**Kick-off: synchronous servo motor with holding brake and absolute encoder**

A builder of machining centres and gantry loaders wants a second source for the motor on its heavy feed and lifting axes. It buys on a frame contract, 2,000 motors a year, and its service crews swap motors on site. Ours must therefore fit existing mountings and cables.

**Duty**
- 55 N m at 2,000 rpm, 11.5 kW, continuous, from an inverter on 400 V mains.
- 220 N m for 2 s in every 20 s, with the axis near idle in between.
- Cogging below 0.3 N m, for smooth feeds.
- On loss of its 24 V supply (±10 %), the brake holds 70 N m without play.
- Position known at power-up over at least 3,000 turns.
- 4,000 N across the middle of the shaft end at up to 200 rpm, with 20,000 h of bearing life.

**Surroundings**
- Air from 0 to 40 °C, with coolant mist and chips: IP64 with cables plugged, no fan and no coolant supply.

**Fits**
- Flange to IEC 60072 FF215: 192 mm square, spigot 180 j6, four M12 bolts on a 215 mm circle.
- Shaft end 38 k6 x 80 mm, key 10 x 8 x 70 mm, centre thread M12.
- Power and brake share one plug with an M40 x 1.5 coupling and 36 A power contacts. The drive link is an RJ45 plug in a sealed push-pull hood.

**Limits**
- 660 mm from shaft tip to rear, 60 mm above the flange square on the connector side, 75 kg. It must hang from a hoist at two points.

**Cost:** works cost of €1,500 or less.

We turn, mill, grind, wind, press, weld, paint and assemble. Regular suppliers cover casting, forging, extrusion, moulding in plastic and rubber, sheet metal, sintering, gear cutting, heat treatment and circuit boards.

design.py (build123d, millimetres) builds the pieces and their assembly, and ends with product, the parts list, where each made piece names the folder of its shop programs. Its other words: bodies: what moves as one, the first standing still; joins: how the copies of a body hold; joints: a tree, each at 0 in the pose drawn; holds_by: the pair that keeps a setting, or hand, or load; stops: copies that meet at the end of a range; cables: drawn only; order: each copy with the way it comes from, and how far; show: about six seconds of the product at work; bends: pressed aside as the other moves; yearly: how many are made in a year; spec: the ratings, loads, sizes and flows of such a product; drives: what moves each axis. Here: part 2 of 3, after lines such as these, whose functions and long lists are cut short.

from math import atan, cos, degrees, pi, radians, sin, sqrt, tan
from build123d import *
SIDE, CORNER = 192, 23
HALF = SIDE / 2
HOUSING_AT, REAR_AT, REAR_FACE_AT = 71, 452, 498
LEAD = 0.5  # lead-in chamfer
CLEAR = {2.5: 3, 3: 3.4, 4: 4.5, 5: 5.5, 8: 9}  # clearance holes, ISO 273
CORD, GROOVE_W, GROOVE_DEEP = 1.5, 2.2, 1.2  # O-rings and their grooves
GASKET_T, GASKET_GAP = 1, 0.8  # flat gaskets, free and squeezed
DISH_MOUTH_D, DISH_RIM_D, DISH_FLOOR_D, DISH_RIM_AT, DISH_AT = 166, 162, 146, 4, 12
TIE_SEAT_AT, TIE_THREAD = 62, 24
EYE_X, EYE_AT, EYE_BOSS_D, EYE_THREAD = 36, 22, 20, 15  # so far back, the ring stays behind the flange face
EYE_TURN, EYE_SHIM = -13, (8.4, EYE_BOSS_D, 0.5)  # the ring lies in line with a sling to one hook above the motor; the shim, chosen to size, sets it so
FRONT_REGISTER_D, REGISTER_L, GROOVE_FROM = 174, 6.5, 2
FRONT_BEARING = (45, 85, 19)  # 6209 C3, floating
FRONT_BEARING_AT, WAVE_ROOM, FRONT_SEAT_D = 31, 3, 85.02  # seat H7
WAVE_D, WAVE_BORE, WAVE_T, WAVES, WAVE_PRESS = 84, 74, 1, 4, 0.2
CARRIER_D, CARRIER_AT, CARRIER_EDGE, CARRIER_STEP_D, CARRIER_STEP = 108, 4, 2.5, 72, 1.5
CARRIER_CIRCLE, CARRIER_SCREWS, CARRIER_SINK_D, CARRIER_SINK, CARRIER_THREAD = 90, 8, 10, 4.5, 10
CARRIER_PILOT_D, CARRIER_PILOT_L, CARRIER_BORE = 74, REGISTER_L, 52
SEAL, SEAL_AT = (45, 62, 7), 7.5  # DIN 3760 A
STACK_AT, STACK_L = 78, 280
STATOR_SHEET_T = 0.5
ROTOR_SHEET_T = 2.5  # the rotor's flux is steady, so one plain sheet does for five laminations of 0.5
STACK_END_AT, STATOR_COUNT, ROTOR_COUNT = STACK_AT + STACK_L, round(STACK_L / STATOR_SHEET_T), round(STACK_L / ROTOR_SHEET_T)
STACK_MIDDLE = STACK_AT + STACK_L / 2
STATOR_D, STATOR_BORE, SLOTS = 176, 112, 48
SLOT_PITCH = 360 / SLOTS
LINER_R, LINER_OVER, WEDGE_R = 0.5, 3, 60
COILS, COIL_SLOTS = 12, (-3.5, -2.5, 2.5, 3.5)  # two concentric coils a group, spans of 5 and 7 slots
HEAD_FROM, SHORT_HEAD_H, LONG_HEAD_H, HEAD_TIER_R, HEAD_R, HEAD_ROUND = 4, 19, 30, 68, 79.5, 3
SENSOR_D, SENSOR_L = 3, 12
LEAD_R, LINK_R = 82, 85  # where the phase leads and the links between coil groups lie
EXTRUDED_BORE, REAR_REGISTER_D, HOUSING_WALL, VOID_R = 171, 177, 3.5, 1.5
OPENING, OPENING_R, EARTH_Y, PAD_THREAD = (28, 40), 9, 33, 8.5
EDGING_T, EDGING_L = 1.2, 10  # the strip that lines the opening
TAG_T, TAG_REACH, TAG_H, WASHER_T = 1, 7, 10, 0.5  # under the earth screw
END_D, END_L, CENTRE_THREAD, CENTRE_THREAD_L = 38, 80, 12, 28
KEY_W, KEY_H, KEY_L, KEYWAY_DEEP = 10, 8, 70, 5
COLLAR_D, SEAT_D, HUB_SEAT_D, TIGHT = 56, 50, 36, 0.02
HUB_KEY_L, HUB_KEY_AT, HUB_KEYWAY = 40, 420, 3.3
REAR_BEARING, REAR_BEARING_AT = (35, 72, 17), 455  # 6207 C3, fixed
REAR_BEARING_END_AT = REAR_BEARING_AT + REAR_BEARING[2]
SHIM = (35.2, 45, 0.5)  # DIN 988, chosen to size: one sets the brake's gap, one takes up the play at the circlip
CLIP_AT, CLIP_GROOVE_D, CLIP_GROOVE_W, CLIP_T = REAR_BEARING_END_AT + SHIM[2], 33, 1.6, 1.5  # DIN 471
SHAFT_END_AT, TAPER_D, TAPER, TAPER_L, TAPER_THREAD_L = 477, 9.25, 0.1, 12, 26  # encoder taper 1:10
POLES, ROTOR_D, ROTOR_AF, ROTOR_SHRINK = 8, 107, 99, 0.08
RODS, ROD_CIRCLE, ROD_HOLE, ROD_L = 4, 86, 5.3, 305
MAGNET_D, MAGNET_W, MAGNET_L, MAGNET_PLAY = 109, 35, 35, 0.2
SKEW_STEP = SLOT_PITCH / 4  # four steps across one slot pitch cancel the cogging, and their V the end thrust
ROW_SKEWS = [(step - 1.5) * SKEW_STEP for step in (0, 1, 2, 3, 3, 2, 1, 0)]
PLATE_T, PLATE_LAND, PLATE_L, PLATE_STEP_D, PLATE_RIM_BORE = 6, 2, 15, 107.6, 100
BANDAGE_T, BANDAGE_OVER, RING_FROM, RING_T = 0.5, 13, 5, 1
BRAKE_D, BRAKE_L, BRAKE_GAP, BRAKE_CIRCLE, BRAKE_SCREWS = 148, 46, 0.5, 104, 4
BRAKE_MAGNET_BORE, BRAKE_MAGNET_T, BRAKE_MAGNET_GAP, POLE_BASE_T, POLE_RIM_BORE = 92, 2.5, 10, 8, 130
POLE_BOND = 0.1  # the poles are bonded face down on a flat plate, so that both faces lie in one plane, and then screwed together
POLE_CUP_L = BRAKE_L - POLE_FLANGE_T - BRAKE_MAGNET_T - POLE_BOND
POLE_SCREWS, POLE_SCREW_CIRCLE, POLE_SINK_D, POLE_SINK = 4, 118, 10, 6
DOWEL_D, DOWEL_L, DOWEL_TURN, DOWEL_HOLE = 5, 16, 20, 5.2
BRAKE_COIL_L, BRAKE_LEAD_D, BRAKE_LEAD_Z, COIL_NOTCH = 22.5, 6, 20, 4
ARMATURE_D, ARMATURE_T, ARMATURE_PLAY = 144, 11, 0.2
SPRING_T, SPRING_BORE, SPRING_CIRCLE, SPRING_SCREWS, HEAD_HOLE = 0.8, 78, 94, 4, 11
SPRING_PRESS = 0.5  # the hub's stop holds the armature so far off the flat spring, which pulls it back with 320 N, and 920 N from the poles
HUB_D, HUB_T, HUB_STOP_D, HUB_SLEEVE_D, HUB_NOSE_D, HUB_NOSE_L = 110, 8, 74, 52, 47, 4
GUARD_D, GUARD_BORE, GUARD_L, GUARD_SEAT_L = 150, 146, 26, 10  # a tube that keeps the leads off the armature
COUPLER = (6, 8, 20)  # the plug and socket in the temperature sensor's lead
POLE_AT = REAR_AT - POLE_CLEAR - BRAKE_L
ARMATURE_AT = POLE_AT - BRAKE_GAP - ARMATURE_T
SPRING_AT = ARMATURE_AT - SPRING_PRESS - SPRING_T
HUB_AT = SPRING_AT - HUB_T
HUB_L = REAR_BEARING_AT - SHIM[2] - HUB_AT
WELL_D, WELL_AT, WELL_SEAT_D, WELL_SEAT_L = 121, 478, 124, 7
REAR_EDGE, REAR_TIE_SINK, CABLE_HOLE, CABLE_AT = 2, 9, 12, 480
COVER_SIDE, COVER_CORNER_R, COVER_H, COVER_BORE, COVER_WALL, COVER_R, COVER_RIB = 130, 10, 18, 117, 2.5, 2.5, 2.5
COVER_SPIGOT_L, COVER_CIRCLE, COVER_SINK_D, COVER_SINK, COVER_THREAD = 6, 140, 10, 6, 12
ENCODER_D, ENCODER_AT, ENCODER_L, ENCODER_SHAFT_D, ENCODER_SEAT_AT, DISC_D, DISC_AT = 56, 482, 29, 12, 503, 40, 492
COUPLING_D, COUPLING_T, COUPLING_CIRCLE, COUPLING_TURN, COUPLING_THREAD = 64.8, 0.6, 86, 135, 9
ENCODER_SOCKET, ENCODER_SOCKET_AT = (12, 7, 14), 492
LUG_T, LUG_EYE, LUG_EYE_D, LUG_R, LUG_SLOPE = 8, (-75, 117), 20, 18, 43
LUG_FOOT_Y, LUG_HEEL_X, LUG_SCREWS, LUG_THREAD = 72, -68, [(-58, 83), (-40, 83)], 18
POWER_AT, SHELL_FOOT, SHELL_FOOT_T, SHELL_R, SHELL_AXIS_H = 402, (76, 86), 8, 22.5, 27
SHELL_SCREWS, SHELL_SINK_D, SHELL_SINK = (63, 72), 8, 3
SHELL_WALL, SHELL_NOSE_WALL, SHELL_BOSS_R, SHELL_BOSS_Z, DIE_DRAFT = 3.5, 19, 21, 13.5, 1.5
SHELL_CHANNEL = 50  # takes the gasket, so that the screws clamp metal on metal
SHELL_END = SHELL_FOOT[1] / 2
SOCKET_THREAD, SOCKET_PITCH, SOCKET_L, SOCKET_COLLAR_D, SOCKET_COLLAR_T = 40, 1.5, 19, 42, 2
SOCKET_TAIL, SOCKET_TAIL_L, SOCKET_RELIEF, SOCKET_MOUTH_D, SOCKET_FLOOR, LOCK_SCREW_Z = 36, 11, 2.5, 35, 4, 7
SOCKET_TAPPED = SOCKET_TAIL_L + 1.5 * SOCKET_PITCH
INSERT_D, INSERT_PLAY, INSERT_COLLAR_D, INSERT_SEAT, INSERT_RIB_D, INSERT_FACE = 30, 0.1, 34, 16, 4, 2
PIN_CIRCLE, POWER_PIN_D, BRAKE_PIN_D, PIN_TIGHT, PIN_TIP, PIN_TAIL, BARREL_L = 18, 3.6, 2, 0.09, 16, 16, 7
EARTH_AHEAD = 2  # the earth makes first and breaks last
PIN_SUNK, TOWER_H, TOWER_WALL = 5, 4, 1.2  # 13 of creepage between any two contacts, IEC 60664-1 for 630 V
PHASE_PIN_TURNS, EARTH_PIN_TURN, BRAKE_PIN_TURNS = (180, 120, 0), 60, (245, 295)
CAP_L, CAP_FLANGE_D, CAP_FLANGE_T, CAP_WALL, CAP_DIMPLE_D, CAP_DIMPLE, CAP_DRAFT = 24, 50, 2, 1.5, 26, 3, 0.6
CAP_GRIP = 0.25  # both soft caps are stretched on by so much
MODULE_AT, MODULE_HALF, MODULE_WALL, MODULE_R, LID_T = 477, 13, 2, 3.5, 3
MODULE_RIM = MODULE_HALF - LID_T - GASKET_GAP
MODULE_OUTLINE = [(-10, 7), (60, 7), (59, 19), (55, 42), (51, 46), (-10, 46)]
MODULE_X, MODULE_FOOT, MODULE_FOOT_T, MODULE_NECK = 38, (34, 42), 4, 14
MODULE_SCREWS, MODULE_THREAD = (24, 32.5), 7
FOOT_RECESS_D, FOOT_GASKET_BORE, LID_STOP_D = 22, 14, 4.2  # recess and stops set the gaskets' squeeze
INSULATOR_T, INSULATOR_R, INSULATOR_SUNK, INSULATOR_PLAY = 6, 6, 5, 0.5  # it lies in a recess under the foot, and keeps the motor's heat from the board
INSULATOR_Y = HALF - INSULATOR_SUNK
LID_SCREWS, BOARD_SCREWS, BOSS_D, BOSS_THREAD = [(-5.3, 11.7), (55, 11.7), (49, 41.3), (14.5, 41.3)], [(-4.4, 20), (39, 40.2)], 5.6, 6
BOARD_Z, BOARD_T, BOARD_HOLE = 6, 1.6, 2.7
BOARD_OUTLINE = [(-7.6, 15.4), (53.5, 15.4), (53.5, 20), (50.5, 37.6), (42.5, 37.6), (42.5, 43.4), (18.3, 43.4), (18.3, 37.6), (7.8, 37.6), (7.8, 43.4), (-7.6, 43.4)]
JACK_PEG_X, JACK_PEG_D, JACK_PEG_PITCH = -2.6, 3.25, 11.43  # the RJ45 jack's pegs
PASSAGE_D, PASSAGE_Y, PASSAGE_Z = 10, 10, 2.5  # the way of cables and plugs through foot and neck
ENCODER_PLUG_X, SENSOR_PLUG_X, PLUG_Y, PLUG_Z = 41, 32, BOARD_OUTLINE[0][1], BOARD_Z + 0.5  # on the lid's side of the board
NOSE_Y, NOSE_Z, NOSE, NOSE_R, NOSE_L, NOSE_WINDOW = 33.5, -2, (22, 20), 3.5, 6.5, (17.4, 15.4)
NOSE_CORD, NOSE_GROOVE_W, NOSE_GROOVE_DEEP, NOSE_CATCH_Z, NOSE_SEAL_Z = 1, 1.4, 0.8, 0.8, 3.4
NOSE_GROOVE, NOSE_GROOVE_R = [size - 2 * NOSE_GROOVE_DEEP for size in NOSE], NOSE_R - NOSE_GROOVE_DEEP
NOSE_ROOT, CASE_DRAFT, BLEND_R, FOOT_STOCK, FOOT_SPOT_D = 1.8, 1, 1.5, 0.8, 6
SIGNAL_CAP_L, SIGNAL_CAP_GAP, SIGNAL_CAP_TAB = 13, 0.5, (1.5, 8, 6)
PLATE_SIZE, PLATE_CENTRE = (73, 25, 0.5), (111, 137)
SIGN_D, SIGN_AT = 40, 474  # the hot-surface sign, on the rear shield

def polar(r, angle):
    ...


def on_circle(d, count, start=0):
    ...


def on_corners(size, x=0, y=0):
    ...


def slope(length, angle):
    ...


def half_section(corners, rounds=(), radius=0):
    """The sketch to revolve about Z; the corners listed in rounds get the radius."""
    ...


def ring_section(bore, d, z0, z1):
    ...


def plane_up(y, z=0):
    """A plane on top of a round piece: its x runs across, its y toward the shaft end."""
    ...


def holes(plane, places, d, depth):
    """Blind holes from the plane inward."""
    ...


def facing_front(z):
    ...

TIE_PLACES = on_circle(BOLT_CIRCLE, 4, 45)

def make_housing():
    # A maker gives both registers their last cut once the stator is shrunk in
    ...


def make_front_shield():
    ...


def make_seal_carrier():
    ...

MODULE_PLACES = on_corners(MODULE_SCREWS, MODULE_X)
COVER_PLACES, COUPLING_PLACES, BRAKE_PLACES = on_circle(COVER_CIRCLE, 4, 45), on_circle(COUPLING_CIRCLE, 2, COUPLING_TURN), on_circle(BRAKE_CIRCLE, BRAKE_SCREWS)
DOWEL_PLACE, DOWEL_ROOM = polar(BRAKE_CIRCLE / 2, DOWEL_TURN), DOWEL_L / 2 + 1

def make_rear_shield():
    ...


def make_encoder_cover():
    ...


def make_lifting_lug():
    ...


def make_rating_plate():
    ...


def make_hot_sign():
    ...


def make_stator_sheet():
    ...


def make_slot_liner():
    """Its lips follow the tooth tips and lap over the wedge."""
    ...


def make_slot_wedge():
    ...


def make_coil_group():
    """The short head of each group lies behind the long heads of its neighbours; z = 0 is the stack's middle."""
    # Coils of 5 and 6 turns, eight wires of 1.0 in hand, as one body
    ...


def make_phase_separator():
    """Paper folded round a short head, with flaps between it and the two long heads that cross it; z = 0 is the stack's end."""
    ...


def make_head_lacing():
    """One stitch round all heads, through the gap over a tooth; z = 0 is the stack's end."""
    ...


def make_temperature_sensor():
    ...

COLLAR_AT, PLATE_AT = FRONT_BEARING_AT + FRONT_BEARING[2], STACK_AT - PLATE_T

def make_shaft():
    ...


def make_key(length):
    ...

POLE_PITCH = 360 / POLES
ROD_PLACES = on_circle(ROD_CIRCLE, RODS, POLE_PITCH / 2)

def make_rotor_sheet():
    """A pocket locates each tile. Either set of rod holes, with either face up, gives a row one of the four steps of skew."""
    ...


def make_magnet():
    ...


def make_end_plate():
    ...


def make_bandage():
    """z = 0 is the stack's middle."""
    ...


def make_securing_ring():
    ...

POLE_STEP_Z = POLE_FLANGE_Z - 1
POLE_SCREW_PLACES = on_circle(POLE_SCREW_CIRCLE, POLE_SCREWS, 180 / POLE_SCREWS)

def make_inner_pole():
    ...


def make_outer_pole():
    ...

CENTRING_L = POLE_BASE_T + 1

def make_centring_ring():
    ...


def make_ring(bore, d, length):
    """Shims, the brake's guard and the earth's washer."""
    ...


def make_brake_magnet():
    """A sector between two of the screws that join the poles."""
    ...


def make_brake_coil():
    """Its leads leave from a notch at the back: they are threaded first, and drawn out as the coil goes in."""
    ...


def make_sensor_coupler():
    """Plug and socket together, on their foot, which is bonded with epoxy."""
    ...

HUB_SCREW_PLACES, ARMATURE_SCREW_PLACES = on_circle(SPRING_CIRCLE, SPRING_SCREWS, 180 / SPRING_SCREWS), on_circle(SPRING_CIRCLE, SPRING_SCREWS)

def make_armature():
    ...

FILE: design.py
def make_brake_spring():
    with BuildPart() as spring:
        with BuildSketch():
            Circle(HUB_D / 2)
            Circle(SPRING_BORE / 2, mode=Mode.SUBTRACT)
            with Locations(*HUB_SCREW_PLACES, *ARMATURE_SCREW_PLACES):
                Circle(ROD_HOLE / 2, mode=Mode.SUBTRACT)
        extrude(amount=SPRING_T)
    return spring.part


HUB_STOP_Z = HUB_T + SPRING_T + SPRING_PRESS
HUB_OUTSIDE = [(HUB_D, 0, LEAD), (HUB_D, HUB_T, LEAD), (HUB_STOP_D, HUB_T), (HUB_STOP_D, HUB_STOP_Z), (HUB_SLEEVE_D - ARMATURE_PLAY, HUB_STOP_Z),
               (HUB_SLEEVE_D - ARMATURE_PLAY, HUB_L - HUB_NOSE_L), (HUB_NOSE_D, HUB_L - 1), (HUB_NOSE_D, HUB_L)]


def make_brake_hub():
    with BuildPart() as hub:
        revolve(half_section([*HUB_OUTSIDE, (HUB_SEAT_D, HUB_L, LEAD), (HUB_SEAT_D, 0, 1)]), Axis.Z)
        with BuildSketch():
            Rectangle(KEY_W, HUB_SEAT_D / 2 + HUB_KEYWAY, align=(Align.CENTER, Align.MIN))
        extrude(amount=HUB_L, mode=Mode.SUBTRACT)
        with Locations(*HUB_SCREW_PLACES):
            Hole(5 / 2)
        with Locations(*ARMATURE_SCREW_PLACES):
            Hole(HEAD_HOLE / 2)
    return hub.part


# ======== Power connector: z = 0 is the foot's underside, the socket looks toward -y

def shell_barrel(r, front, back, bottom=0):
    """A round-topped body from y = front to y = back, drafted on its sides and its back."""
    tangent = polar(r, DIE_DRAFT)
    foot = tangent[0] + slope(SHELL_AXIS_H + tangent[1] - bottom, DIE_DRAFT)
    with BuildPart() as barrel:
        with BuildSketch(Plane.XZ.offset(-front)):
            with BuildLine():
                Polyline((-tangent[0], SHELL_AXIS_H + tangent[1]), (-foot, bottom), (foot, bottom), (tangent[0], SHELL_AXIS_H + tangent[1]))
                ThreePointArc((tangent[0], SHELL_AXIS_H + tangent[1]), (0, SHELL_AXIS_H + r), (-tangent[0], SHELL_AXIS_H + tangent[1]))
            make_face()
        extrude(amount=front - back - 2)
        split(bisect_by=Plane((0, back, 0), z_dir=(0, -1, -slope(1, DIE_DRAFT))))
        fillet(barrel.faces().sort_by(Axis.Y)[-1].edges().filter_by(lambda e: e.center().Z > bottom + 1), 2)
    return barrel.part


def shell_room(bottom=0):
    """It reaches forward under the boss that takes the socket."""
    face = lambda wall: Plane((0, wall - SHELL_END, 0), z_dir=(0, 1, -slope(1, DIE_DRAFT)))
    with BuildPart() as boss:
        with BuildSketch(Plane.XZ.offset(SHELL_END)):
            with Locations((0, SHELL_AXIS_H)):
                Circle(SHELL_BOSS_R)
            with Locations((0, SHELL_BOSS_Z)):
                Rectangle(2 * SHELL_R, 2 * SHELL_R, align=(Align.CENTER, Align.MIN))
        extrude(amount=-SHELL_END)
        split(bisect_by=face(SHELL_NOSE_WALL - 1), keep=Keep.BOTTOM)
    with BuildPart() as room:
        add(shell_barrel(SHELL_R - SHELL_WALL, -SHELL_END, SHELL_END - SHELL_WALL - 0.5, bottom))
        split(bisect_by=face(SHELL_WALL))
        add(boss.part, mode=Mode.SUBTRACT)
    return room.part


def shell_body():
    with BuildPart() as body:
        with BuildSketch():
            RectangleRounded(*SHELL_FOOT, 2)
        extrude(amount=SHELL_FOOT_T, taper=DIE_DRAFT)
        add(shell_barrel(SHELL_R, -SHELL_END, SHELL_END - 0.5))
        with BuildSketch(Plane.XZ.offset(SHELL_END - 0.5)):  # the blend from barrel to foot
            with Locations((0, SHELL_FOOT_T - 1)):
                Trapezoid(2 * SHELL_R + 5.4, 2.4, 45, align=(Align.CENTER, Align.MIN))
        extrude(amount=4 - SHELL_FOOT[1])
    return body.part


SOCKET_PLANE = Plane((0, -SHELL_END, SHELL_AXIS_H), x_dir=(1, 0, 0), z_dir=(0, -1, 0))
LOCK_PLANE = Plane((SHELL_R, LOCK_SCREW_Z - SHELL_END, SHELL_AXIS_H), z_dir=(1, 0, 0))
SHELL_PLACES, INSERT_RIB_PLACE = on_corners(SHELL_SCREWS), (0, INSERT_D / 2)


def make_connector_shell():
    with BuildPart() as shell:
        add(shell_body())
        add(shell_room(), mode=Mode.SUBTRACT)
        Box(SHELL_CHANNEL, SHELL_FOOT[1] + 2, GASKET_GAP, align=(Align.CENTER, Align.CENTER, Align.MIN), mode=Mode.SUBTRACT)
        for d, depth in ((SOCKET_TAIL, SOCKET_TAPPED), (SOCKET_TAIL - SOCKET_PITCH, INSERT_SEAT), (INSERT_D, SHELL_NOSE_WALL + 1)):
            add(holes(SOCKET_PLANE, [(0, 0)], d, depth), mode=Mode.SUBTRACT)
        add(holes(SOCKET_PLANE, [INSERT_RIB_PLACE], INSERT_RIB_D, SHELL_NOSE_WALL + 1), mode=Mode.SUBTRACT)
        add(holes(LOCK_PLANE.offset(1), [(0, 0)], 4, SHELL_R / 2 + 1), mode=Mode.SUBTRACT)
        with Locations(Plane.XY.offset(SHELL_FOOT_T)), Locations(*SHELL_PLACES):
            CounterBoreHole(CLEAR[4] / 2, SHELL_SINK_D / 2, SHELL_SINK)
    return shell.part


CONNECTOR_GASKET, GASKET_WINDOW = (SHELL_CHANNEL - 1, SHELL_FOOT[1] - 1), (2 * (SHELL_R - SHELL_WALL), SHELL_FOOT[1] - 2 * SHELL_WALL - 1)


def make_connector_gasket():
    with BuildPart() as gasket:
        with BuildSketch():
            RectangleRounded(*CONNECTOR_GASKET, 2)
            RectangleRounded(*GASKET_WINDOW, 2, mode=Mode.SUBTRACT)
        extrude(amount=GASKET_T)
    return gasket.part


# z = 0 is the collar's face on the shell
SOCKET_OUTSIDE = [(SOCKET_TAIL, -SOCKET_TAIL_L, 1), (SOCKET_TAIL, 0), (SOCKET_COLLAR_D, 0), (SOCKET_COLLAR_D, SOCKET_COLLAR_T), (SOCKET_THREAD, SOCKET_COLLAR_T), (SOCKET_THREAD, SOCKET_L, 1)]
SOCKET_INSIDE = [(SOCKET_MOUTH_D, SOCKET_L, LEAD), (SOCKET_MOUTH_D, SOCKET_FLOOR), (INSERT_D, SOCKET_FLOOR), (INSERT_D, -SOCKET_TAIL_L, LEAD)]
SOCKET_RELIEFS = [(SOCKET_TAIL, -SOCKET_RELIEF), (SOCKET_THREAD, SOCKET_COLLAR_T)]


def make_socket_sleeve():
    with BuildPart() as sleeve:
        revolve(half_section(SOCKET_OUTSIDE + SOCKET_INSIDE), Axis.Z)
        for d, z in SOCKET_RELIEFS:
            revolve(ring_section(d - 2, d + 1, z, z + SOCKET_RELIEF), Axis.Z, mode=Mode.SUBTRACT)
    return sleeve.part


PHASE_PIN_PLACES, BRAKE_PIN_PLACES = ([polar(PIN_CIRCLE / 2, turn) for turn in turns] for turns in (PHASE_PIN_TURNS, BRAKE_PIN_TURNS))
EARTH_PIN_PLACE = polar(PIN_CIRCLE / 2, EARTH_PIN_TURN)


def make_contact_insert():
    """The sleeve traps its collar in the shell, and a rib in the shell's notch keeps it from turning."""
    d, back, collar = INSERT_D - INSERT_PLAY, -PIN_TAIL - PIN_SUNK, -SOCKET_TAIL_L - INSERT_PLAY
    with BuildPart() as insert:
        revolve(half_section([(0, back), (d, back, LEAD), (d, -INSERT_SEAT), (INSERT_COLLAR_D, -INSERT_SEAT), (INSERT_COLLAR_D, collar), (d, collar), (d, INSERT_FACE, LEAD), (0, INSERT_FACE)]), Axis.Z)
        add(holes(Plane.XY.offset(-INSERT_SEAT), [INSERT_RIB_PLACE], INSERT_RIB_D - 2 * INSERT_PLAY, SHELL_NOSE_WALL - INSERT_SEAT))
        for places, pin in (([*PHASE_PIN_PLACES, EARTH_PIN_PLACE], POWER_PIN_D), (BRAKE_PIN_PLACES, BRAKE_PIN_D)):
            add(holes(Plane.XY.offset(INSERT_FACE + TOWER_H), places, pin + 2 * TOWER_WALL, TOWER_H))
            with Locations(facing_front(back)), Locations(*[(x, -y) for x, y in places]):  # it shrouds the crimp barrels
                CounterBoreHole((pin - PIN_TIGHT) / 2, pin / 2 + 0.85, PIN_SUNK + BARREL_L)
        with BuildSketch(Plane.XY.offset(INSERT_FACE)):  # the key that clocks the plug
            with Locations((0, d / 2 - 1)):
                Rectangle(3, 2, align=(Align.CENTER, Align.MAX))
        extrude(amount=PIN_TIP - INSERT_FACE)
    return insert.part


def make_contact(d, tip=PIN_TIP):
    with BuildPart() as pin:
        neck = BARREL_L - PIN_TAIL
        revolve(half_section([(0, -PIN_TAIL), (d + 1.6, -PIN_TAIL), (d + 1.6, neck), (d, neck), (d, tip, d / 4), (0, tip)]), Axis.Z)
    return pin.part


def make_power_cap():
    """z = 0 is the mouth; the cone grips the crests of the coupling thread."""
    bore = lambda z: SOCKET_THREAD - CAP_GRIP + 2 * slope(SOCKET_L - 1 - SOCKET_COLLAR_T - z, CAP_DRAFT)
    skin, floor = lambda z: bore(z) + 2 * CAP_WALL, CAP_L - CAP_WALL
    edges = [(skin(CAP_L), CAP_L)]
    with BuildPart() as cap:
        revolve(half_section([(bore(0), 0, LEAD), (CAP_FLANGE_D, 0), (CAP_FLANGE_D - 0.2, CAP_FLANGE_T), (skin(CAP_FLANGE_T), CAP_FLANGE_T), *edges,
                              (CAP_DIMPLE_D, CAP_L), (CAP_DIMPLE_D - 1, CAP_L - CAP_DIMPLE), (0, CAP_L - CAP_DIMPLE), (0, floor - CAP_DIMPLE),
                              (CAP_DIMPLE_D + 2, floor - CAP_DIMPLE), (CAP_DIMPLE_D + 3, floor), (bore(floor), floor)], edges, 2), Axis.Z)
    return cap.part


# ======== Sensor module: y = 0 is the foot's underside, z = 0 the case's middle, the lid lies toward +z

def module_outline(z=0):
    with BuildSketch(Plane.XY.offset(z)) as outline:
        Polygon(*MODULE_OUTLINE, align=None)
        fillet(outline.vertices(), MODULE_R)
    return outline.sketch


NOSE_PLANE = Plane((MODULE_OUTLINE[0][0], NOSE_Y, NOSE_Z), x_dir=(0, -1, 0), z_dir=(-1, 0, 0))
MODULE_FLOOR = MODULE_WALL - MODULE_HALF


def module_casting():
    """The case before its holes: it parts at the rim, and a slide forms the nose."""
    with BuildPart() as case:
        extrude(module_outline(MODULE_RIM), -MODULE_HALF - MODULE_RIM, taper=CASE_DRAFT)
        fillet(case.edges().group_by(Axis.Z)[0], 1.2)
        with BuildSketch(Plane.XY.offset(MODULE_RIM)):
            with Locations((MODULE_X, MODULE_FOOT_T - 1)):
                Rectangle(MODULE_NECK, MODULE_FOOT_T + 1.5, align=(Align.CENTER, Align.MIN))
        extrude(amount=-MODULE_NECK, taper=CASE_DRAFT)
        for end in (-1, 1):
            with BuildSketch(Plane.XY.offset(MODULE_RIM)):
                with Locations((MODULE_X, MODULE_FOOT_T / 2)):
                    Rectangle(MODULE_FOOT[0], MODULE_FOOT_T + 2 * FOOT_STOCK)
            extrude(amount=end * MODULE_FOOT[1] / 2 - MODULE_RIM, taper=CASE_DRAFT)
        with BuildSketch(NOSE_PLANE.offset(-NOSE_ROOT)):
            RectangleRounded(*NOSE, NOSE_R)
        extrude(amount=NOSE_L + NOSE_ROOT, taper=CASE_DRAFT)
        chamfer(case.edges().group_by(Axis.X)[0], LEAD)
        add(module_room(), mode=Mode.SUBTRACT)
        add(nose_window(), mode=Mode.SUBTRACT)
        with BuildSketch(Plane.XY.offset(MODULE_RIM)):
            with Locations(*LID_SCREWS):
                Circle(LID_STOP_D / 2)
        extrude(amount=GASKET_GAP, taper=CASE_DRAFT)
    return case.part


def module_room():
    with BuildPart() as room:
        for places, top, bottom in ((LID_SCREWS, MODULE_RIM, BOARD_Z - BOARD_T), (LID_SCREWS + BOARD_SCREWS, BOARD_Z - BOARD_T, MODULE_FLOOR)):
            lean = 2 * slope(MODULE_RIM - top, CASE_DRAFT)
            with BuildSketch(Plane.XY.offset(top)):
                Polygon(*MODULE_OUTLINE, align=None)
                offset(amount=-MODULE_WALL - lean - BLEND_R, kind=Kind.INTERSECTION)
                with Locations(*places):
                    Circle(BOSS_D / 2 + lean + BLEND_R, mode=Mode.SUBTRACT)
                offset(amount=BLEND_R)
            extrude(amount=bottom - top, taper=CASE_DRAFT)
    return room.part


def nose_window():
    with BuildPart() as window:
        with BuildSketch(NOSE_PLANE.offset(NOSE_L)):
            RectangleRounded(*NOSE_WINDOW, 1)
        extrude(amount=-NOSE_L - MODULE_WALL - 1, taper=CASE_DRAFT)
    return window.part


def make_module_case():
    with BuildPart() as case:
        add(module_casting())
        split(bisect_by=plane_up(0))
        for z in (NOSE_CATCH_Z, NOSE_SEAL_Z):
            with BuildSketch(NOSE_PLANE.offset(z)):
                Rectangle(*NOSE)
                RectangleRounded(*NOSE_GROOVE, NOSE_GROOVE_R, mode=Mode.SUBTRACT)
            extrude(amount=NOSE_GROOVE_W, mode=Mode.SUBTRACT)
        add(holes(plane_up(MODULE_FOOT_T + 1), MODULE_PLACES, FOOT_SPOT_D, 1), mode=Mode.SUBTRACT)
        add(holes(plane_up(GASKET_GAP, PASSAGE_Z), [(MODULE_X, 0)], FOOT_RECESS_D, GASKET_GAP), mode=Mode.SUBTRACT)
        add(holes(Plane.XY.offset(MODULE_RIM + GASKET_GAP), LID_SCREWS, 2.5, BOSS_THREAD), mode=Mode.SUBTRACT)
        add(holes(Plane.XY.offset(BOARD_Z - BOARD_T), BOARD_SCREWS, 2.5, BOSS_THREAD), mode=Mode.SUBTRACT)
        add(holes(plane_up(MODULE_FOOT_T), MODULE_PLACES, CLEAR[3], MODULE_FOOT_T), mode=Mode.SUBTRACT)
        add(holes(plane_up(PASSAGE_Y, PASSAGE_Z), [(MODULE_X, 0)], PASSAGE_D, PASSAGE_Y), mode=Mode.SUBTRACT)
    return case.part


def lid_outline(hole):
    with BuildSketch() as outline:
        add(module_outline())
        with Locations(*LID_SCREWS):
            Circle(hole / 2, mode=Mode.SUBTRACT)
    return outline.sketch


def make_module_lid():
    with BuildPart() as lid:
        extrude(lid_outline(CLEAR[2.5]), LID_T)
    return lid.part


def make_lid_gasket():
    """A full sheet, so that it also insulates the board's back."""
    with BuildPart() as gasket:
        extrude(lid_outline(LID_STOP_D + 0.2), GASKET_T)
    return gasket.part


def make_module_gasket():
    with BuildPart() as gasket:
        with BuildSketch():
            Circle(FOOT_RECESS_D / 2 - 0.2)
            Circle(FOOT_GASKET_BORE / 2, mode=Mode.SUBTRACT)
        extrude(amount=GASKET_T)
    return gasket.part


def make_module_insulator():
    """z = 0 is the underside, which takes a gasket as the foot does; y runs toward the shaft end."""
    with BuildPart() as insulator:
        with BuildSketch():
            RectangleRounded(*MODULE_FOOT, INSULATOR_R)
        extrude(amount=INSULATOR_T, taper=CASE_DRAFT)
        with BuildSketch():
            with Locations((0, -PASSAGE_Z)):
                Circle(FOOT_RECESS_D / 2)
        extrude(amount=GASKET_GAP, mode=Mode.SUBTRACT)
        with BuildSketch():
            with Locations((0, -PASSAGE_Z)):
                Circle(CABLE_HOLE / 2)
            with Locations(*on_corners(MODULE_SCREWS)):
                Circle(CLEAR[3] / 2)
        extrude(amount=INSULATOR_T, taper=-CASE_DRAFT, mode=Mode.SUBTRACT)
    return insulator.part


def make_sensor_board():
    """The jack faces the case's floor, so the board's x runs against the case's."""
    with BuildPart() as board:
        with BuildSketch() as outline:
            Polygon(*[(-x, y) for x, y in BOARD_OUTLINE[::-1]], align=None)
            fillet(outline.vertices(), 1)
            with Locations(*[(-x, y) for x, y in BOARD_SCREWS]):
                Circle(BOARD_HOLE / 2, mode=Mode.SUBTRACT)
            with Locations((-JACK_PEG_X, NOSE_Y)), GridLocations(0, JACK_PEG_PITCH, 1, 2):
                Circle(JACK_PEG_D / 2, mode=Mode.SUBTRACT)
        extrude(amount=BOARD_T)
    return board.part


def make_signal_cap():
    """z = 0 is the mouth; its walls have the nose's taper and grip it all round."""
    grip = -CAP_GRIP / 2 - slope(NOSE_ROOT + SIGNAL_CAP_GAP, CASE_DRAFT)
    with BuildPart() as cap:
        for grow, length, mode in ((CAP_WALL, SIGNAL_CAP_L, Mode.ADD), (0, SIGNAL_CAP_L - CAP_WALL, Mode.SUBTRACT)):
            with BuildSketch():
                RectangleRounded(NOSE[0] + 2 * (grow + grip), NOSE[1] + 2 * (grow + grip), NOSE_R + grow + grip)
            extrude(amount=length, taper=CASE_DRAFT, mode=mode)
            if grow:
                fillet(cap.edges().group_by(Axis.Z)[-1], 2)
        with BuildSketch(Plane.XY.offset(SIGNAL_CAP_L)):
            RectangleRounded(*SIGNAL_CAP_TAB[:2], 0.5)
        extrude(amount=SIGNAL_CAP_TAB[2], taper=CASE_DRAFT)
    return cap.part


# ======== Bought parts

def make_screw(d, length, kind="cap"):
    """ISO 4762 cap screw, ISO 7380 button head or ISO 7045 pan head."""
    head_d, head_h = {"cap": {3: (5.5, 3), 4: (7, 4), 5: (8.5, 5), 8: (13, 8)}, "button": {4: (7.6, 2.2), 5: (9.5, 2.75)}, "pan": {2.5: (5, 2.1)}}[kind][d]
    crown = [(head_d, head_h, head_h / 10)] if kind == "cap" else [(head_d, 0.2 * head_h), (0.85 * head_d, 0.5 * head_h), (0.5 * head_d, head_h)]
    with BuildPart() as screw:
        revolve(half_section([(0, -length), (d, -length, 0.12 * d), (d, 0), (head_d, 0), *crown, (0, head_h)]), Axis.Z)
        with BuildSketch(Plane.XY.offset(head_h)):
            RegularPolygon(d * (0.38 if kind == "cap" else 0.3), 6, major_radius=False)
        extrude(amount=-0.55 * head_h, mode=Mode.SUBTRACT)
    return screw.part


def make_set_screw(d, length):
    """ISO 4026."""
    with BuildPart() as screw:
        revolve(half_section([(0, -length), (d, -length, 0.12 * d), (d, 0), (0, 0)]), Axis.Z)
        with BuildSketch():
            RegularPolygon(d / 4, 6, major_radius=False)
        extrude(amount=-0.4 * d, mode=Mode.SUBTRACT)
    return screw.part


def make_dowel():
    """ISO 2338."""
    with BuildPart() as dowel:
        revolve(half_section([(0, 0), (DOWEL_D, 0, LEAD), (DOWEL_D, DOWEL_L, LEAD), (0, DOWEL_L)]), Axis.Z)
    return dowel.part


def make_tie_rod():
    with BuildPart() as rod:
        revolve(half_section([(0, 0), (5, 0), (5, -ROD_L, 0.6), (0, -ROD_L)]), Axis.Z)
    return rod.part


def make_nut():
    """ISO 4032 M5."""
    with BuildPart() as nut:
        with BuildSketch():
            RegularPolygon(4, 6, major_radius=False)
            Circle(5 / 2, mode=Mode.SUBTRACT)
        extrude(amount=4.7)
    return nut.part


def make_eyebolt():
    """DIN 580 M8."""
    collar_d, collar_h, eye_d, eye_bore, shank = 20, 6, 36, 20, 13
    with BuildPart() as eyebolt:
        revolve(half_section([(0, -shank), (8, -shank, 1), (8, 0), (collar_d, 0), (collar_d, collar_h - 2), (collar_d - 8, collar_h + 1), (0, collar_h + 1)]), Axis.Z)
        with Locations(Plane.XZ.shift_origin((0, 0, eye_d / 2 + 1))):
            Torus((eye_d + eye_bore) / 4, (eye_d - eye_bore) / 4)
    return eyebolt.part


def make_o_ring(seat_d):
    with BuildPart() as ring:
        Torus((seat_d - CORD) / 2, CORD / 2)
    return ring.part


def make_nose_o_ring():
    """As it lies stretched in its groove."""
    with BuildPart() as ring:
        with BuildSketch(mode=Mode.PRIVATE) as groove:
            RectangleRounded(NOSE_GROOVE[0] + NOSE_CORD, NOSE_GROOVE[1] + NOSE_CORD, NOSE_GROOVE_R + NOSE_CORD / 2)
        with BuildSketch(Plane.XZ):
            with Locations(((NOSE_GROOVE[0] + NOSE_CORD) / 2, 0)):
                Circle(NOSE_CORD / 2)
        sweep(path=groove.wire())
    return ring.part


def make_outer_ring(bore, d, width):
    """With its raceway and both shields or seals."""
    wall = (d - bore) / 2
    with BuildPart() as ring:
        revolve(half_section([(d, 0, 0.8), (d, width, 0.8), (d - 0.55 * wall, width), (d - 0.55 * wall, 0)]), Axis.Z)
        for z in (0.5, width - 1):
            revolve(ring_section(bore + 0.55 * wall + 0.6, d - 0.5 * wall, z, z + 0.5), Axis.Z)
        with Locations((0, 0, width / 2)):
            Torus((d + bore) / 4, 0.3 * wall + 0.02, mode=Mode.SUBTRACT)
    return ring.part


def make_inner_ring(bore, d, width):
    """With its nine balls."""
    wall = (d - bore) / 2
    with BuildPart() as ring:
        revolve(half_section([(bore, 0, 0.8), (bore + 0.55 * wall, 0), (bore + 0.55 * wall, width), (bore, width, 0.8)]), Axis.Z)
        with Locations((0, 0, width / 2)), PolarLocations((d + bore) / 4, 9, 20):
            Sphere(0.3 * wall)
    return ring.part


def make_wave_spring():
    """One turn with a gap, drawn a little higher than its room."""
    rise = (WAVE_ROOM + 2 * WAVE_PRESS - WAVE_T) / 2
    rims = [Edge.make_spline([Vector(*polar(d / 2, turn), rise * (1 + sin(radians(WAVES * turn)))) for turn in (2.5 + 5 * k for k in range(72))]) for d in (WAVE_BORE, WAVE_D)]
    with BuildPart() as spring:
        add(Solid.extrude(Face.make_surface_from_curves(*rims), (0, 0, WAVE_T)))
    return spring.part


def make_circlip():
    """DIN 471 35 x 1.5."""
    with BuildPart() as clip:
        with BuildSketch():
            with Locations((0, -0.8)):
                Circle(CLIP_GROOVE_D / 2 + 3.1)
            with Locations((0, CLIP_GROOVE_D / 2 + 2)):
                RectangleRounded(14, 7, 2)
            Circle(CLIP_GROOVE_D / 2, mode=Mode.SUBTRACT)
            Rectangle(2.5, CLIP_GROOVE_D, align=(Align.CENTER, Align.MIN), mode=Mode.SUBTRACT)
            with Locations((0, CLIP_GROOVE_D / 2 + 2.7)), GridLocations(8, 0, 2, 1):
                Circle(1.25, mode=Mode.SUBTRACT)
        extrude(amount=CLIP_T)
    return clip.part


def make_shaft_seal():
    bore, d, width = SEAL
    with BuildPart() as seal:
        revolve(half_section([(d + 0.25, 0), (d + 0.25, width, LEAD), (d - 3, width), (d - 3, 1.5), (bore + 4, 1.5), (bore + 4, width - 1), (bore + 1.5, width - 1),
                              (bore - 0.3, width - 2.2), (bore + 2, 2), (bore + 0.4, 0)]), Axis.Z)
    return seal.part


def make_encoder_body():
    """z = 0 is the face of the stator coupling; inside lie the bearing neck and the scanning board."""
    z0, disc = ENCODER_AT - WELL_AT, DISC_AT - WELL_AT
    z1 = z0 + ENCODER_L
    with BuildPart() as body:
        revolve(half_section([(ENCODER_SHAFT_D + 0.06, z0), (ENCODER_D, z0), (ENCODER_D, z1, 1), (11, z1), (11, z1 - 1.5), (ENCODER_D - 3, z1 - 1.5),
                              (ENCODER_D - 3, disc + 4), (16, disc + 4), (16, disc + 2.5), (ENCODER_D - 3, disc + 2.5), (ENCODER_D - 3, z0 + 3), (24, z0 + 3),
                              (24, disc - 0.1), (ENCODER_SHAFT_D + 0.06, disc - 0.1)]), Axis.Z)
        with BuildSketch():
            SlotCenterToCenter(COUPLING_CIRCLE, 12, rotation=COUPLING_TURN)
            Circle(COUPLING_D / 2 + 2)
            Circle(ENCODER_D / 2 - 2, mode=Mode.SUBTRACT)
            with Locations(*COUPLING_PLACES):
                Circle(CLEAR[4] / 2, mode=Mode.SUBTRACT)
        extrude(amount=COUPLING_T)
        with BuildSketch():
            with PolarLocations(ENCODER_D / 2 - 1.3, 2, COUPLING_TURN + 90):
                Rectangle(COUPLING_T, 10)
        extrude(amount=z0)
        with Locations((0, 1 - ENCODER_D / 2, ENCODER_SOCKET_AT - WELL_AT)):  # the cable's keyed 12-pin plug in its socket
            Box(*ENCODER_SOCKET, align=(Align.CENTER, Align.MAX, Align.CENTER))
    return body.part


def make_encoder_shaft():
    """z = 0 is the motor shaft's end; it carries the code disc."""
    disc, seat, grip = DISC_AT - SHAFT_END_AT, ENCODER_SEAT_AT - SHAFT_END_AT, TAPER_L - 1
    with BuildPart() as shaft:
        revolve(half_section([(ROD_HOLE, -grip), (TAPER_D - TAPER * grip, -grip), (TAPER_D + TAPER, 1), (ENCODER_SHAFT_D, 1), (ENCODER_SHAFT_D, disc), (DISC_D, disc),
                              (DISC_D, disc + 1.5), (ENCODER_SHAFT_D, disc + 1.5), (ENCODER_SHAFT_D, seat), (ROD_HOLE, seat)]), Axis.Z)
    return shaft.part


def make_grommet(hole, bore, length):
    """z = 0 is the face under its collar."""
    with BuildPart() as grommet:
        revolve(half_section([(bore, -length), (hole + 0.2, -length, 0.3), (hole + 0.2, 0), (hole + 3, 0), (hole + 3, 0.7), (bore, 0.7)]), Axis.Z)
    return grommet.part


def make_edging():
    """z = 0 is the housing's top."""
    with BuildPart() as strip:
        for grow, bottom, top, mode in ((0.1, -EDGING_L, 0, Mode.ADD), (1.5, 0, 0.7, Mode.ADD), (-EDGING_T, -EDGING_L, 0.7, Mode.SUBTRACT)):
            with BuildSketch(Plane.XY.offset(bottom)):
                RectangleRounded(OPENING[0] + 2 * grow, OPENING[1] + 2 * grow, OPENING_R + grow)
            extrude(amount=top - bottom, mode=mode)
    return strip.part


def make_earth_tag():
    """Its barrel is bent upright."""
    with BuildPart() as tag:
        with BuildSketch():
            Circle(4)
            Rectangle(TAG_REACH, 5, align=(Align.MAX, Align.CENTER))
            Circle(4.3 / 2, mode=Mode.SUBTRACT)
        extrude(amount=TAG_T)
        with Locations((-TAG_REACH, 0)):
            Cylinder(2.4, TAG_H, align=(Align.CENTER, Align.CENTER, Align.MIN))
    return tag.part


# ======== Places

AXIS = Location(Plane((0, 0, HALF), x_dir=(0, 1, 0), z_dir=(1, 0, 0)))
FLIP = Rot(0, 180, 0)
SHELL = Pos(POWER_AT, 0, SIDE)
SOCKET = SHELL * Location(SOCKET_PLANE)
MODULE = AXIS * Pos(0, INSULATOR_Y + INSULATOR_T, MODULE_AT)
SQUEEZE = (GASKET_T - GASKET_GAP) / 2


def at(z, place=(0, 0), turn=0):
    return AXIS * Pos(*place, z) * Rot(0, 0, turn)


def rotor_place(k):
    """The sheet is turned over for a skew ahead, and moved on by a pole to the set of holes that its row needs."""
    skew = ROW_SKEWS[k * len(ROW_SKEWS) // ROTOR_COUNT]
    over, near = skew > 0, abs(skew) < SKEW_STEP
    return at(STACK_AT + (k + over) * ROTOR_SHEET_T, turn=skew + POLE_PITCH * (over == near)) * Rot(180 * over, 0, 0)


def head_place(rear, turn):
    return at(STACK_END_AT, turn=turn) if rear else at(STACK_AT, turn=turn) * Rot(180, 0, 0)


SENSOR_TURN, COUPLER_TURN = 72, 58
SENSOR = at(STACK_END_AT + HEAD_FROM + 3, turn=SENSOR_TURN) * Pos(HEAD_R + SENSOR_D / 2, 0, 0)
COUPLER_PLACE = at(POLE_AT + GUARD_SEAT_L + 1, turn=COUPLER_TURN)

if __name__ == "__main__":
    stator_sheet, rotor_sheet, liner, wedge, coil, magnet = make_stator_sheet(), make_rotor_sheet(), make_slot_liner(), make_slot_wedge(), make_coil_group(), make_magnet()
    separator, lacing, brake_magnet, shim = make_phase_separator(), make_head_lacing(), make_brake_magnet(), make_ring(*SHIM)
    end_plate, securing_ring, tie_rod, nut = make_end_plate(), make_securing_ring(), make_tie_rod(), make_nut()
    power_contact, brake_contact, module_gasket = make_contact(POWER_PIN_D), make_contact(BRAKE_PIN_D), make_module_gasket()
    m8x30, m8x55, m8x35, m8x25, m5x12, m4x12, m3x16 = (make_screw(*size) for size in ((8, 30), (8, 55), (8, 35), (8, 25), (5, 12), (4, 12), (3, 16)))
    m5x16, m5x20 = make_screw(5, 16), make_screw(5, 20)
    m5x8, m4x8, m25x8, m25x6 = make_screw(5, 8, "button"), make_screw(4, 8, "button"), make_screw(2.5, 8, "pan"), make_screw(2.5, 6, "pan")

    assembly = Compound(children=[
        at(HOUSING_AT) * make_housing(),  # Housing-1
        at(0) * make_front_shield(),  # Front shield-1
        at(CARRIER_AT) * make_seal_carrier(),  # Seal carrier-1
        at(REAR_AT) * make_rear_shield(),  # Rear shield-1
        at(REAR_FACE_AT) * make_encoder_cover(),  # Encoder cover-1
        at(REAR_FACE_AT) * make_lifting_lug(),  # Lifting lug-1
        Pos(EYE_AT, EYE_X, SIDE) * make_ring(*EYE_SHIM),  # Eye shim-1
        Pos(EYE_AT, EYE_X, SIDE + EYE_SHIM[2]) * Rot(0, 0, EYE_TURN) * make_eyebolt(),  # Eyebolt-1
        Pos(PLATE_CENTRE[0], -HALF, PLATE_CENTRE[1]) * Rot(90, 0, 0) * make_rating_plate(),  # Rating plate-1
        Pos(SIGN_AT, -HALF, HALF) * Rot(90, 0, 0) * make_hot_sign(),  # Hot-surface sign-1
        at(HOUSING_AT + GROOVE_FROM + GROOVE_W / 2) * make_o_ring(FRONT_REGISTER_D),  # Front O-ring-1
        at(REAR_AT - GROOVE_FROM - GROOVE_W / 2) * make_o_ring(REAR_REGISTER_D),  # Rear O-ring-1
        at(REAR_FACE_AT - GROOVE_FROM - GROOVE_W / 2) * make_o_ring(WELL_SEAT_D),  # Cover O-ring-1
        at(DISH_AT + GROOVE_FROM + GROOVE_W / 2) * make_o_ring(CARRIER_PILOT_D),  # Carrier O-ring-1
        at(SEAL_AT) * make_shaft_seal(),  # Shaft seal-1
        *[at(TIE_SEAT_AT, p) * FLIP * m8x30 for p in TIE_PLACES],  # Front shield screw
        *[at(REAR_FACE_AT - REAR_TIE_SINK, p) * m8x55 for p in TIE_PLACES],  # Rear shield screw
        *[at(CARRIER_AT + CARRIER_SINK, p) * FLIP * m5x12 for p in on_circle(CARRIER_CIRCLE, CARRIER_SCREWS)],  # Carrier screw
        *[at(REAR_FACE_AT + COVER_H - COVER_SINK, p) * m5x20 for p in COVER_PLACES],  # Cover screw
        *[at(REAR_FACE_AT + LUG_T, p) * m8x25 for p in LUG_SCREWS],  # Lug screw

        *[at(STACK_AT + k * STATOR_SHEET_T) * stator_sheet for k in range(STATOR_COUNT)],  # Stator sheet
        *[at(STACK_AT - LINER_OVER, turn=(k + 0.5) * SLOT_PITCH) * liner for k in range(SLOTS)],  # Slot liner
        *[at(STACK_AT - LINER_OVER, turn=(k + 0.5) * SLOT_PITCH) * wedge for k in range(SLOTS)],  # Slot wedge
        *[at(STACK_MIDDLE, turn=360 * k / COILS) * Rot(180 * (k % 2 == 0), 0, 0) * coil for k in range(COILS)],  # Coil group
        *[head_place(k % 2 == 0, 360 * k / COILS) * separator for k in range(COILS)],  # Phase separator
        *[head_place(rear, 360 * k / COILS + SLOT_PITCH) * lacing for rear in (False, True) for k in range(COILS)],  # Head lacing
        SENSOR * make_temperature_sensor(),  # Temperature sensor-1

        at(0) * make_shaft(),  # Shaft-1
        at(-END_L / 2, (0, END_D / 2 - KEYWAY_DEEP)) * make_key(KEY_L),  # Output key-1
        at(HUB_KEY_AT, (0, HUB_SEAT_D / 2 - KEYWAY_DEEP)) * make_key(HUB_KEY_L),  # Hub key-1
        *[rotor_place(k) * rotor_sheet for k in range(ROTOR_COUNT)],  # Rotor sheet
        *[at(STACK_AT + row * MAGNET_L, turn=k * POLE_PITCH + skew) * magnet for row, skew in enumerate(ROW_SKEWS) for k in range(POLES)],  # Rotor magnet
        at(STACK_AT, turn=POLE_PITCH) * FLIP * end_plate,  # End plate-1
        at(STACK_END_AT) * end_plate,  # End plate-2
        *[at(STACK_MIDDLE + ROD_L / 2, p) * tie_rod for p in ROD_PLACES],  # Tie rod
        *[place * nut for p in ROD_PLACES for place in (at(PLATE_AT, p) * FLIP, at(STACK_END_AT + PLATE_T, p))],  # Tie rod nut, thread lock
        at(STACK_MIDDLE) * make_bandage(),  # Bandage-1
        at(STACK_AT - RING_FROM) * FLIP * securing_ring,  # Securing ring-1
        at(STACK_END_AT + RING_FROM) * securing_ring,  # Securing ring-2

        at(FRONT_BEARING_AT) * make_outer_ring(*FRONT_BEARING),  # Front bearing outer ring-1
        at(FRONT_BEARING_AT) * make_inner_ring(*FRONT_BEARING),  # Front bearing inner ring-1
        at(FRONT_BEARING_AT - WAVE_ROOM - WAVE_PRESS) * make_wave_spring(),  # Wave spring-1
        at(REAR_BEARING_AT) * make_outer_ring(*REAR_BEARING),  # Rear bearing outer ring-1
        at(REAR_BEARING_AT) * make_inner_ring(*REAR_BEARING),  # Rear bearing inner ring-1
        *[at(z) * shim for z in (REAR_BEARING_AT - SHIM[2], REAR_BEARING_END_AT)],  # Shim
        at(CLIP_AT) * make_circlip(),  # Circlip-1

        at(POLE_AT) * make_inner_pole(),  # Brake inner pole-1
        at(POLE_AT) * make_outer_pole(),  # Brake outer pole-1
        at(POLE_AT + POLE_STEP_Z - CENTRING_L) * make_centring_ring(),  # Centring ring-1
        *[at(POLE_AT + POLE_CUP_L + POLE_BOND, turn=(k + 0.5) * 360 / POLE_SCREWS) * brake_magnet for k in range(POLE_SCREWS)],  # Brake magnet
        *[at(POLE_AT + BRAKE_L - POLE_SINK, p) * m5x16 for p in POLE_SCREW_PLACES],  # Pole screw, thread lock
        at(POLE_AT + BRAKE_L - DOWEL_L / 2, DOWEL_PLACE) * make_dowel(),  # Brake dowel-1
        at(POLE_AT) * make_brake_coil(),  # Brake coil-1
        Pos(POLE_AT + BRAKE_LEAD_Z, 0, HALF + BRAKE_D / 2) * make_grommet(BRAKE_LEAD_D, 4.4, 8.5),  # Brake grommet-1
        at(POLE_AT + GUARD_SEAT_L - GUARD_L) * make_ring(GUARD_BORE, GUARD_D, GUARD_L),  # Brake guard-1
        COUPLER_PLACE * make_sensor_coupler(),  # Sensor coupler-1
        *[at(WELL_AT, p) * m8x35 for p in BRAKE_PLACES],  # Brake screw, thread lock
        at(HUB_AT) * make_brake_hub(),  # Brake hub-1
        at(SPRING_AT) * make_brake_spring(),  # Brake spring-1
        at(ARMATURE_AT) * make_armature(),  # Brake armature-1
        *[at(SPRING_AT + SPRING_T, p) * m5x8 for p in HUB_SCREW_PLACES],  # Hub screw, thread lock
        *[at(SPRING_AT + SPRING_PRESS, p) * FLIP * m5x8 for p in ARMATURE_SCREW_PLACES],  # Armature screw, thread lock

        at(WELL_AT) * make_encoder_body(),  # Encoder body-1
        at(SHAFT_END_AT) * make_encoder_shaft(),  # Encoder shaft-1
        at(ENCODER_SEAT_AT) * make_screw(5, 50),  # Encoder screw, thread lock-1
        *[at(WELL_AT + COUPLING_T, p) * m4x8 for p in COUPLING_PLACES],  # Coupling screw, thread lock

        SHELL * make_edging(),  # Lead edging-1
        Pos(POWER_AT, 0, SIDE - SQUEEZE) * make_connector_gasket(),  # Connector gasket-1
        SHELL * make_connector_shell(),  # Connector shell-1
        *[SHELL * Pos(*p, SHELL_FOOT_T - SHELL_SINK) * m4x12 for p in SHELL_PLACES],  # Connector screw
        SOCKET * make_socket_sleeve(),  # Socket sleeve-1
        SHELL * Location(LOCK_PLANE) * Pos(0, 0, SOCKET_TAIL / 2 + 4 - SHELL_R) * make_set_screw(4, 4),  # Sleeve screw, thread lock-1
        SOCKET * make_contact_insert(),  # Contact insert-1
        *[SOCKET * Pos(*p) * power_contact for p in PHASE_PIN_PLACES],  # Power contact
        SOCKET * Pos(*EARTH_PIN_PLACE) * make_contact(POWER_PIN_D, PIN_TIP + EARTH_AHEAD),  # Earth contact-1
        *[SOCKET * Pos(*p) * brake_contact for p in BRAKE_PIN_PLACES],  # Brake contact
        SOCKET * Pos(0, 0, SOCKET_COLLAR_T) * make_power_cap(),  # Power cap-1
        Pos(POWER_AT, EARTH_Y, SIDE) * Rot(0, 0, 90) * make_earth_tag(),  # Earth tag-1
        Pos(POWER_AT, EARTH_Y, SIDE + TAG_T) * make_ring(4.3, 8, WASHER_T),  # Earth washer-1
        Pos(POWER_AT, EARTH_Y, SIDE + TAG_T + WASHER_T) * m4x8,  # Earth screw-1

        *[MODULE * Location(plane_up(y - SQUEEZE, PASSAGE_Z)) * Pos(MODULE_X, 0) * module_gasket for y in (0, -INSULATOR_T)],  # Module gasket
        MODULE * Location(plane_up(-INSULATOR_T)) * Pos(MODULE_X, 0) * make_module_insulator(),  # Module insulator-1
        MODULE * make_module_case(),  # Module case-1
        MODULE * Pos(MODULE_X, GASKET_GAP, PASSAGE_Z) * Rot(90, 0, 0) * make_grommet(PASSAGE_D, PASSAGE_D - 1.2, PASSAGE_Y - 2),  # Module grommet-1
        *[MODULE * Location(plane_up(MODULE_FOOT_T)) * Pos(*p) * m3x16 for p in MODULE_PLACES],  # Module screw
        MODULE * Pos(0, 0, BOARD_Z) * FLIP * make_sensor_board(),  # Sensor board-1
        *[MODULE * Pos(*p, BOARD_Z) * m25x6 for p in BOARD_SCREWS],  # Board screw, thread lock
        MODULE * Pos(0, 0, MODULE_RIM - SQUEEZE) * make_lid_gasket(),  # Lid gasket-1
        MODULE * Pos(0, 0, MODULE_HALF - LID_T) * make_module_lid(),  # Module lid-1
        *[MODULE * Pos(*p, MODULE_HALF) * m25x8 for p in LID_SCREWS],  # Lid screw
        MODULE * Location(NOSE_PLANE.offset(NOSE_SEAL_Z + NOSE_GROOVE_W / 2)) * make_nose_o_ring(),  # Nose O-ring-1
        MODULE * Location(NOSE_PLANE.offset(SIGNAL_CAP_GAP)) * make_signal_cap(),  # Signal cap-1
    ])


# ======== Product

def copies(piece, count):
    return [f"{piece}-{k + 1}" for k in range(count)]


def made(name, material, finish, **more):
    return name, {"folder": name.lower().replace(" ", "_"), "material": material, "finish": finish, **more}


def bought(name, what, **more):
    return name, {"bought": what, **more}


def put(names, way=None, travel=0, **more):
    return {"put": [names] if isinstance(names, str) else names, **({"from": way, "travel": travel} if way else {}), **more}


def spot(place, *point):
    return list((place * Pos(*point)).position)


def tail_thread(male, start, end):
    return [{"male": male, "d": SOCKET_TAIL, "pitch": SOCKET_PITCH, "from": start, "to": end}]


PAINT = "#6a717b paint"
FRONT, REAR, UP, DOWN, OUT, IN = [-1, 0, 0], [1, 0, 0], [0, 0, 1], [0, 0, -1], [0, -1, 0], [0, 1, 0]
STATOR_SHEETS, ROTOR_SHEETS = copies("Stator sheet", STATOR_COUNT), copies("Rotor sheet", ROTOR_COUNT)
LINERS, WEDGES, COIL_GROUPS = copies("Slot liner", SLOTS), copies("Slot wedge", SLOTS), copies("Coil group", COILS)
MAGNETS, NUTS = copies("Rotor magnet", POLES * len(ROW_SKEWS)), copies("Tie rod nut, thread lock", 2 * RODS)
SEPARATORS, LACINGS, BRAKE_MAGNETS = copies("Phase separator", COILS), copies("Head lacing", 2 * COILS), copies("Brake magnet", POLE_SCREWS)
CONTACTS = [*copies("Power contact", len(PHASE_PIN_TURNS)), "Earth contact-1", *copies("Brake contact", len(BRAKE_PIN_TURNS))]
PHASE_GROUPS = (4, 8, 6)  # where U, V and W begin: in this order the shaft turns clockwise, seen from its end, IEC 60034-8
FRONT_RINGS, REAR_RINGS = ([f"{end} bearing {ring} ring-1" for ring in ("outer", "inner")] for end in ("Front", "Rear"))
ENCODER = "optical multiturn absolute encoder, 22 + 12 bits, EnDat, 5 V 0.1 A, taper shaft 9.25"
FRONT_BALL_BEARING, REAR_BALL_BEARING = "ball bearing 6209-2Z C3 45 x 85 x 19, polyurea grease for 150 C", "ball bearing 6207-2RS C3 35 x 72 x 17, rubbing FKM seals, polyurea grease for 150 C"


def lead(d, colour, *points):
    """A cable through (place, direction) pairs; none crosses the turning joint."""
    return {"d": d, "finish": f"{colour} rubber", "through": [["stator", list(p), list(way)] for p, way in points]}


def round_axis(z, r, turn):
    return spot(at(z), *polar(r, turn), 0)


def contact_end(place):
    return spot(SOCKET, *place, -PIN_TAIL), IN


def round_way(turn, forward=0):
    return [-forward, *polar(1, turn + 90)]


def phase_lead(colour, phase):
    """In a loop that lets it be drawn out through the shell's nose for crimping, then round the brake's guard to its coil group."""
    (x, z), end = PHASE_PIN_PLACES[phase], 360 / COILS * (PHASE_GROUPS[phase] - 1) + (26 if phase == 0 else 0)
    loop = [(spot(SHELL, x, -4, SHELL_AXIS_H + z), IN), (spot(SHELL, x, 14, 7 + z / 2), DOWN), (round_axis(POWER_AT + x, LEAD_R, 93), round_way(93))]
    r = LINK_R if PHASE_GROUPS[phase] == max(PHASE_GROUPS) else LEAD_R  # the longest lead passes over the others
    way = [(round_axis(POWER_AT + x / 2, r, turn), round_way(turn)) for turn in range(123, round(end) - 20, 30)]
    return lead(4, colour, contact_end((x, z)), *loop, *way, (round_axis(STACK_END_AT + LONG_HEAD_H, HEAD_R - 1.5, end), round_way(end, 0.6)))


def brake_lead(colour, contact, shift):
    x, z = POLE_AT + BRAKE_LEAD_Z + shift, SHELL_AXIS_H + BRAKE_PIN_PLACES[contact][1]
    return lead(1.8, colour, contact_end(BRAKE_PIN_PLACES[contact]), (spot(SHELL, 2 + shift, 2, z), IN), (spot(SHELL, 2 + shift, 16, 2), DOWN), (spot(SHELL, 13, 19 + shift, -16), REAR),
                ((x, 9, HALF + LEAD_R + 1), OUT), ((x, 0, HALF + BRAKE_D / 2 + 0.7), DOWN), ((x, 0, HALF + POLE_RIM_BORE / 2 - COIL_NOTCH), DOWN))


def sensor_leads(colour, side):
    """From the winding, with a loop that lets the coupler be plugged before the rear shield is home; and from the coupler to the board."""
    shift, x, r, middle = 0.6 * side, MODULE_X - 3, BRAKE_D / 2 + COUPLER[0] / 2, POWER_AT - 3
    loop = [(middle - 5, SENSOR_TURN - 14, round_way(SENSOR_TURN + 166)), (middle, COUPLER_TURN - 40, REAR), (middle + 5, COUPLER_TURN - 14, round_way(COUPLER_TURN - 14))]
    return [lead(1, colour, (spot(SENSOR, shift, 0, SENSOR_L), REAR), *[(round_axis(z, LEAD_R - 2 + shift, turn), way) for z, turn, way in loop], (spot(COUPLER_PLACE, r + shift, 0, 0), REAR)),
            lead(1, colour, (spot(COUPLER_PLACE, r, shift, COUPLER[2]), REAR), ((CABLE_AT - 14, x - shift, HALF + 68), REAR), ((CABLE_AT - 1 + shift, x, HALF + 80), UP),
                 (spot(MODULE, x, PASSAGE_Y - 3, PASSAGE_Z + shift), UP), (spot(MODULE, SENSOR_PLUG_X - shift, PLUG_Y, PLUG_Z + 1), UP))]


def link(first, last):
    """Joins the rear heads of two coil groups, round the outside of the winding."""
    steps = 4 * ((last - first) % COILS)
    head = lambda group: STACK_END_AT + (SHORT_HEAD_H if group % 2 else LONG_HEAD_H) - 6
    turns = [360 / COILS * (first - 1.4 + k / 4) for k in range(steps + 1)]
    places = [round_axis(head(first) + (head(last) - head(first)) * k / steps, min(HEAD_R + 1 + 1.8 * min(k, steps - k), LINK_R), turn) for k, turn in enumerate(turns)]
    return lead(4, "white", *[(place, round_way(turn)) for place, turn in zip(places, turns)])


product = {
    "name": "Synchronous servo motor with holding brake and absolute encoder",
    "yearly": 2000,
    "pieces": dict([
        made("Housing", "aluminium 6063-T6", PAINT),
        made("Front shield", "aluminium A356", PAINT),
        made("Seal carrier", "aluminium 6061-T6", "aluminium"),
        made("Rear shield", "aluminium A356", PAINT),
        made("Encoder cover", "aluminium A380", PAINT),
        made("Lifting lug", "mild steel S235", PAINT),
        made("Stator sheet", "electrical steel M400-50A", "steel"),
        made("Slot liner", "PPSU", "white plastic"),
        made("Slot wedge", "PPSU", "brown plastic"),
        made("Shaft", "steel C45", "steel"),
        made("Rotor sheet", "steel DC01", "steel"),
        made("End plate", "aluminium 6061-T6", "aluminium"),
        made("Securing ring", "stainless steel 304", "stainless steel"),
        made("Brake inner pole", "mild steel S235", "zinc steel"),
        made("Brake outer pole", "mild steel S235", "zinc steel"),
        made("Centring ring", "aluminium 6061-T6", "aluminium"),
        made("Brake guard", "phenolic laminate", "brown plastic"),
        made("Brake armature", "mild steel S235", "blackened steel"),
        made("Brake spring", "spring steel", "blackened steel", flexible=True),
        made("Brake hub", "aluminium 6061-T6", "aluminium"),
        made("Connector shell", "aluminium A380", PAINT, threads=tail_thread(False, [0, -SHELL_END, SHELL_AXIS_H], [0, SOCKET_TAPPED - SHELL_END, SHELL_AXIS_H])),
        made("Socket sleeve", "brass C360", "nickel", threads=tail_thread(True, [0, 0, -SOCKET_RELIEF], [0, 0, -SOCKET_TAIL_L])),
        made("Connector gasket", "rubber FKM", "black rubber"),
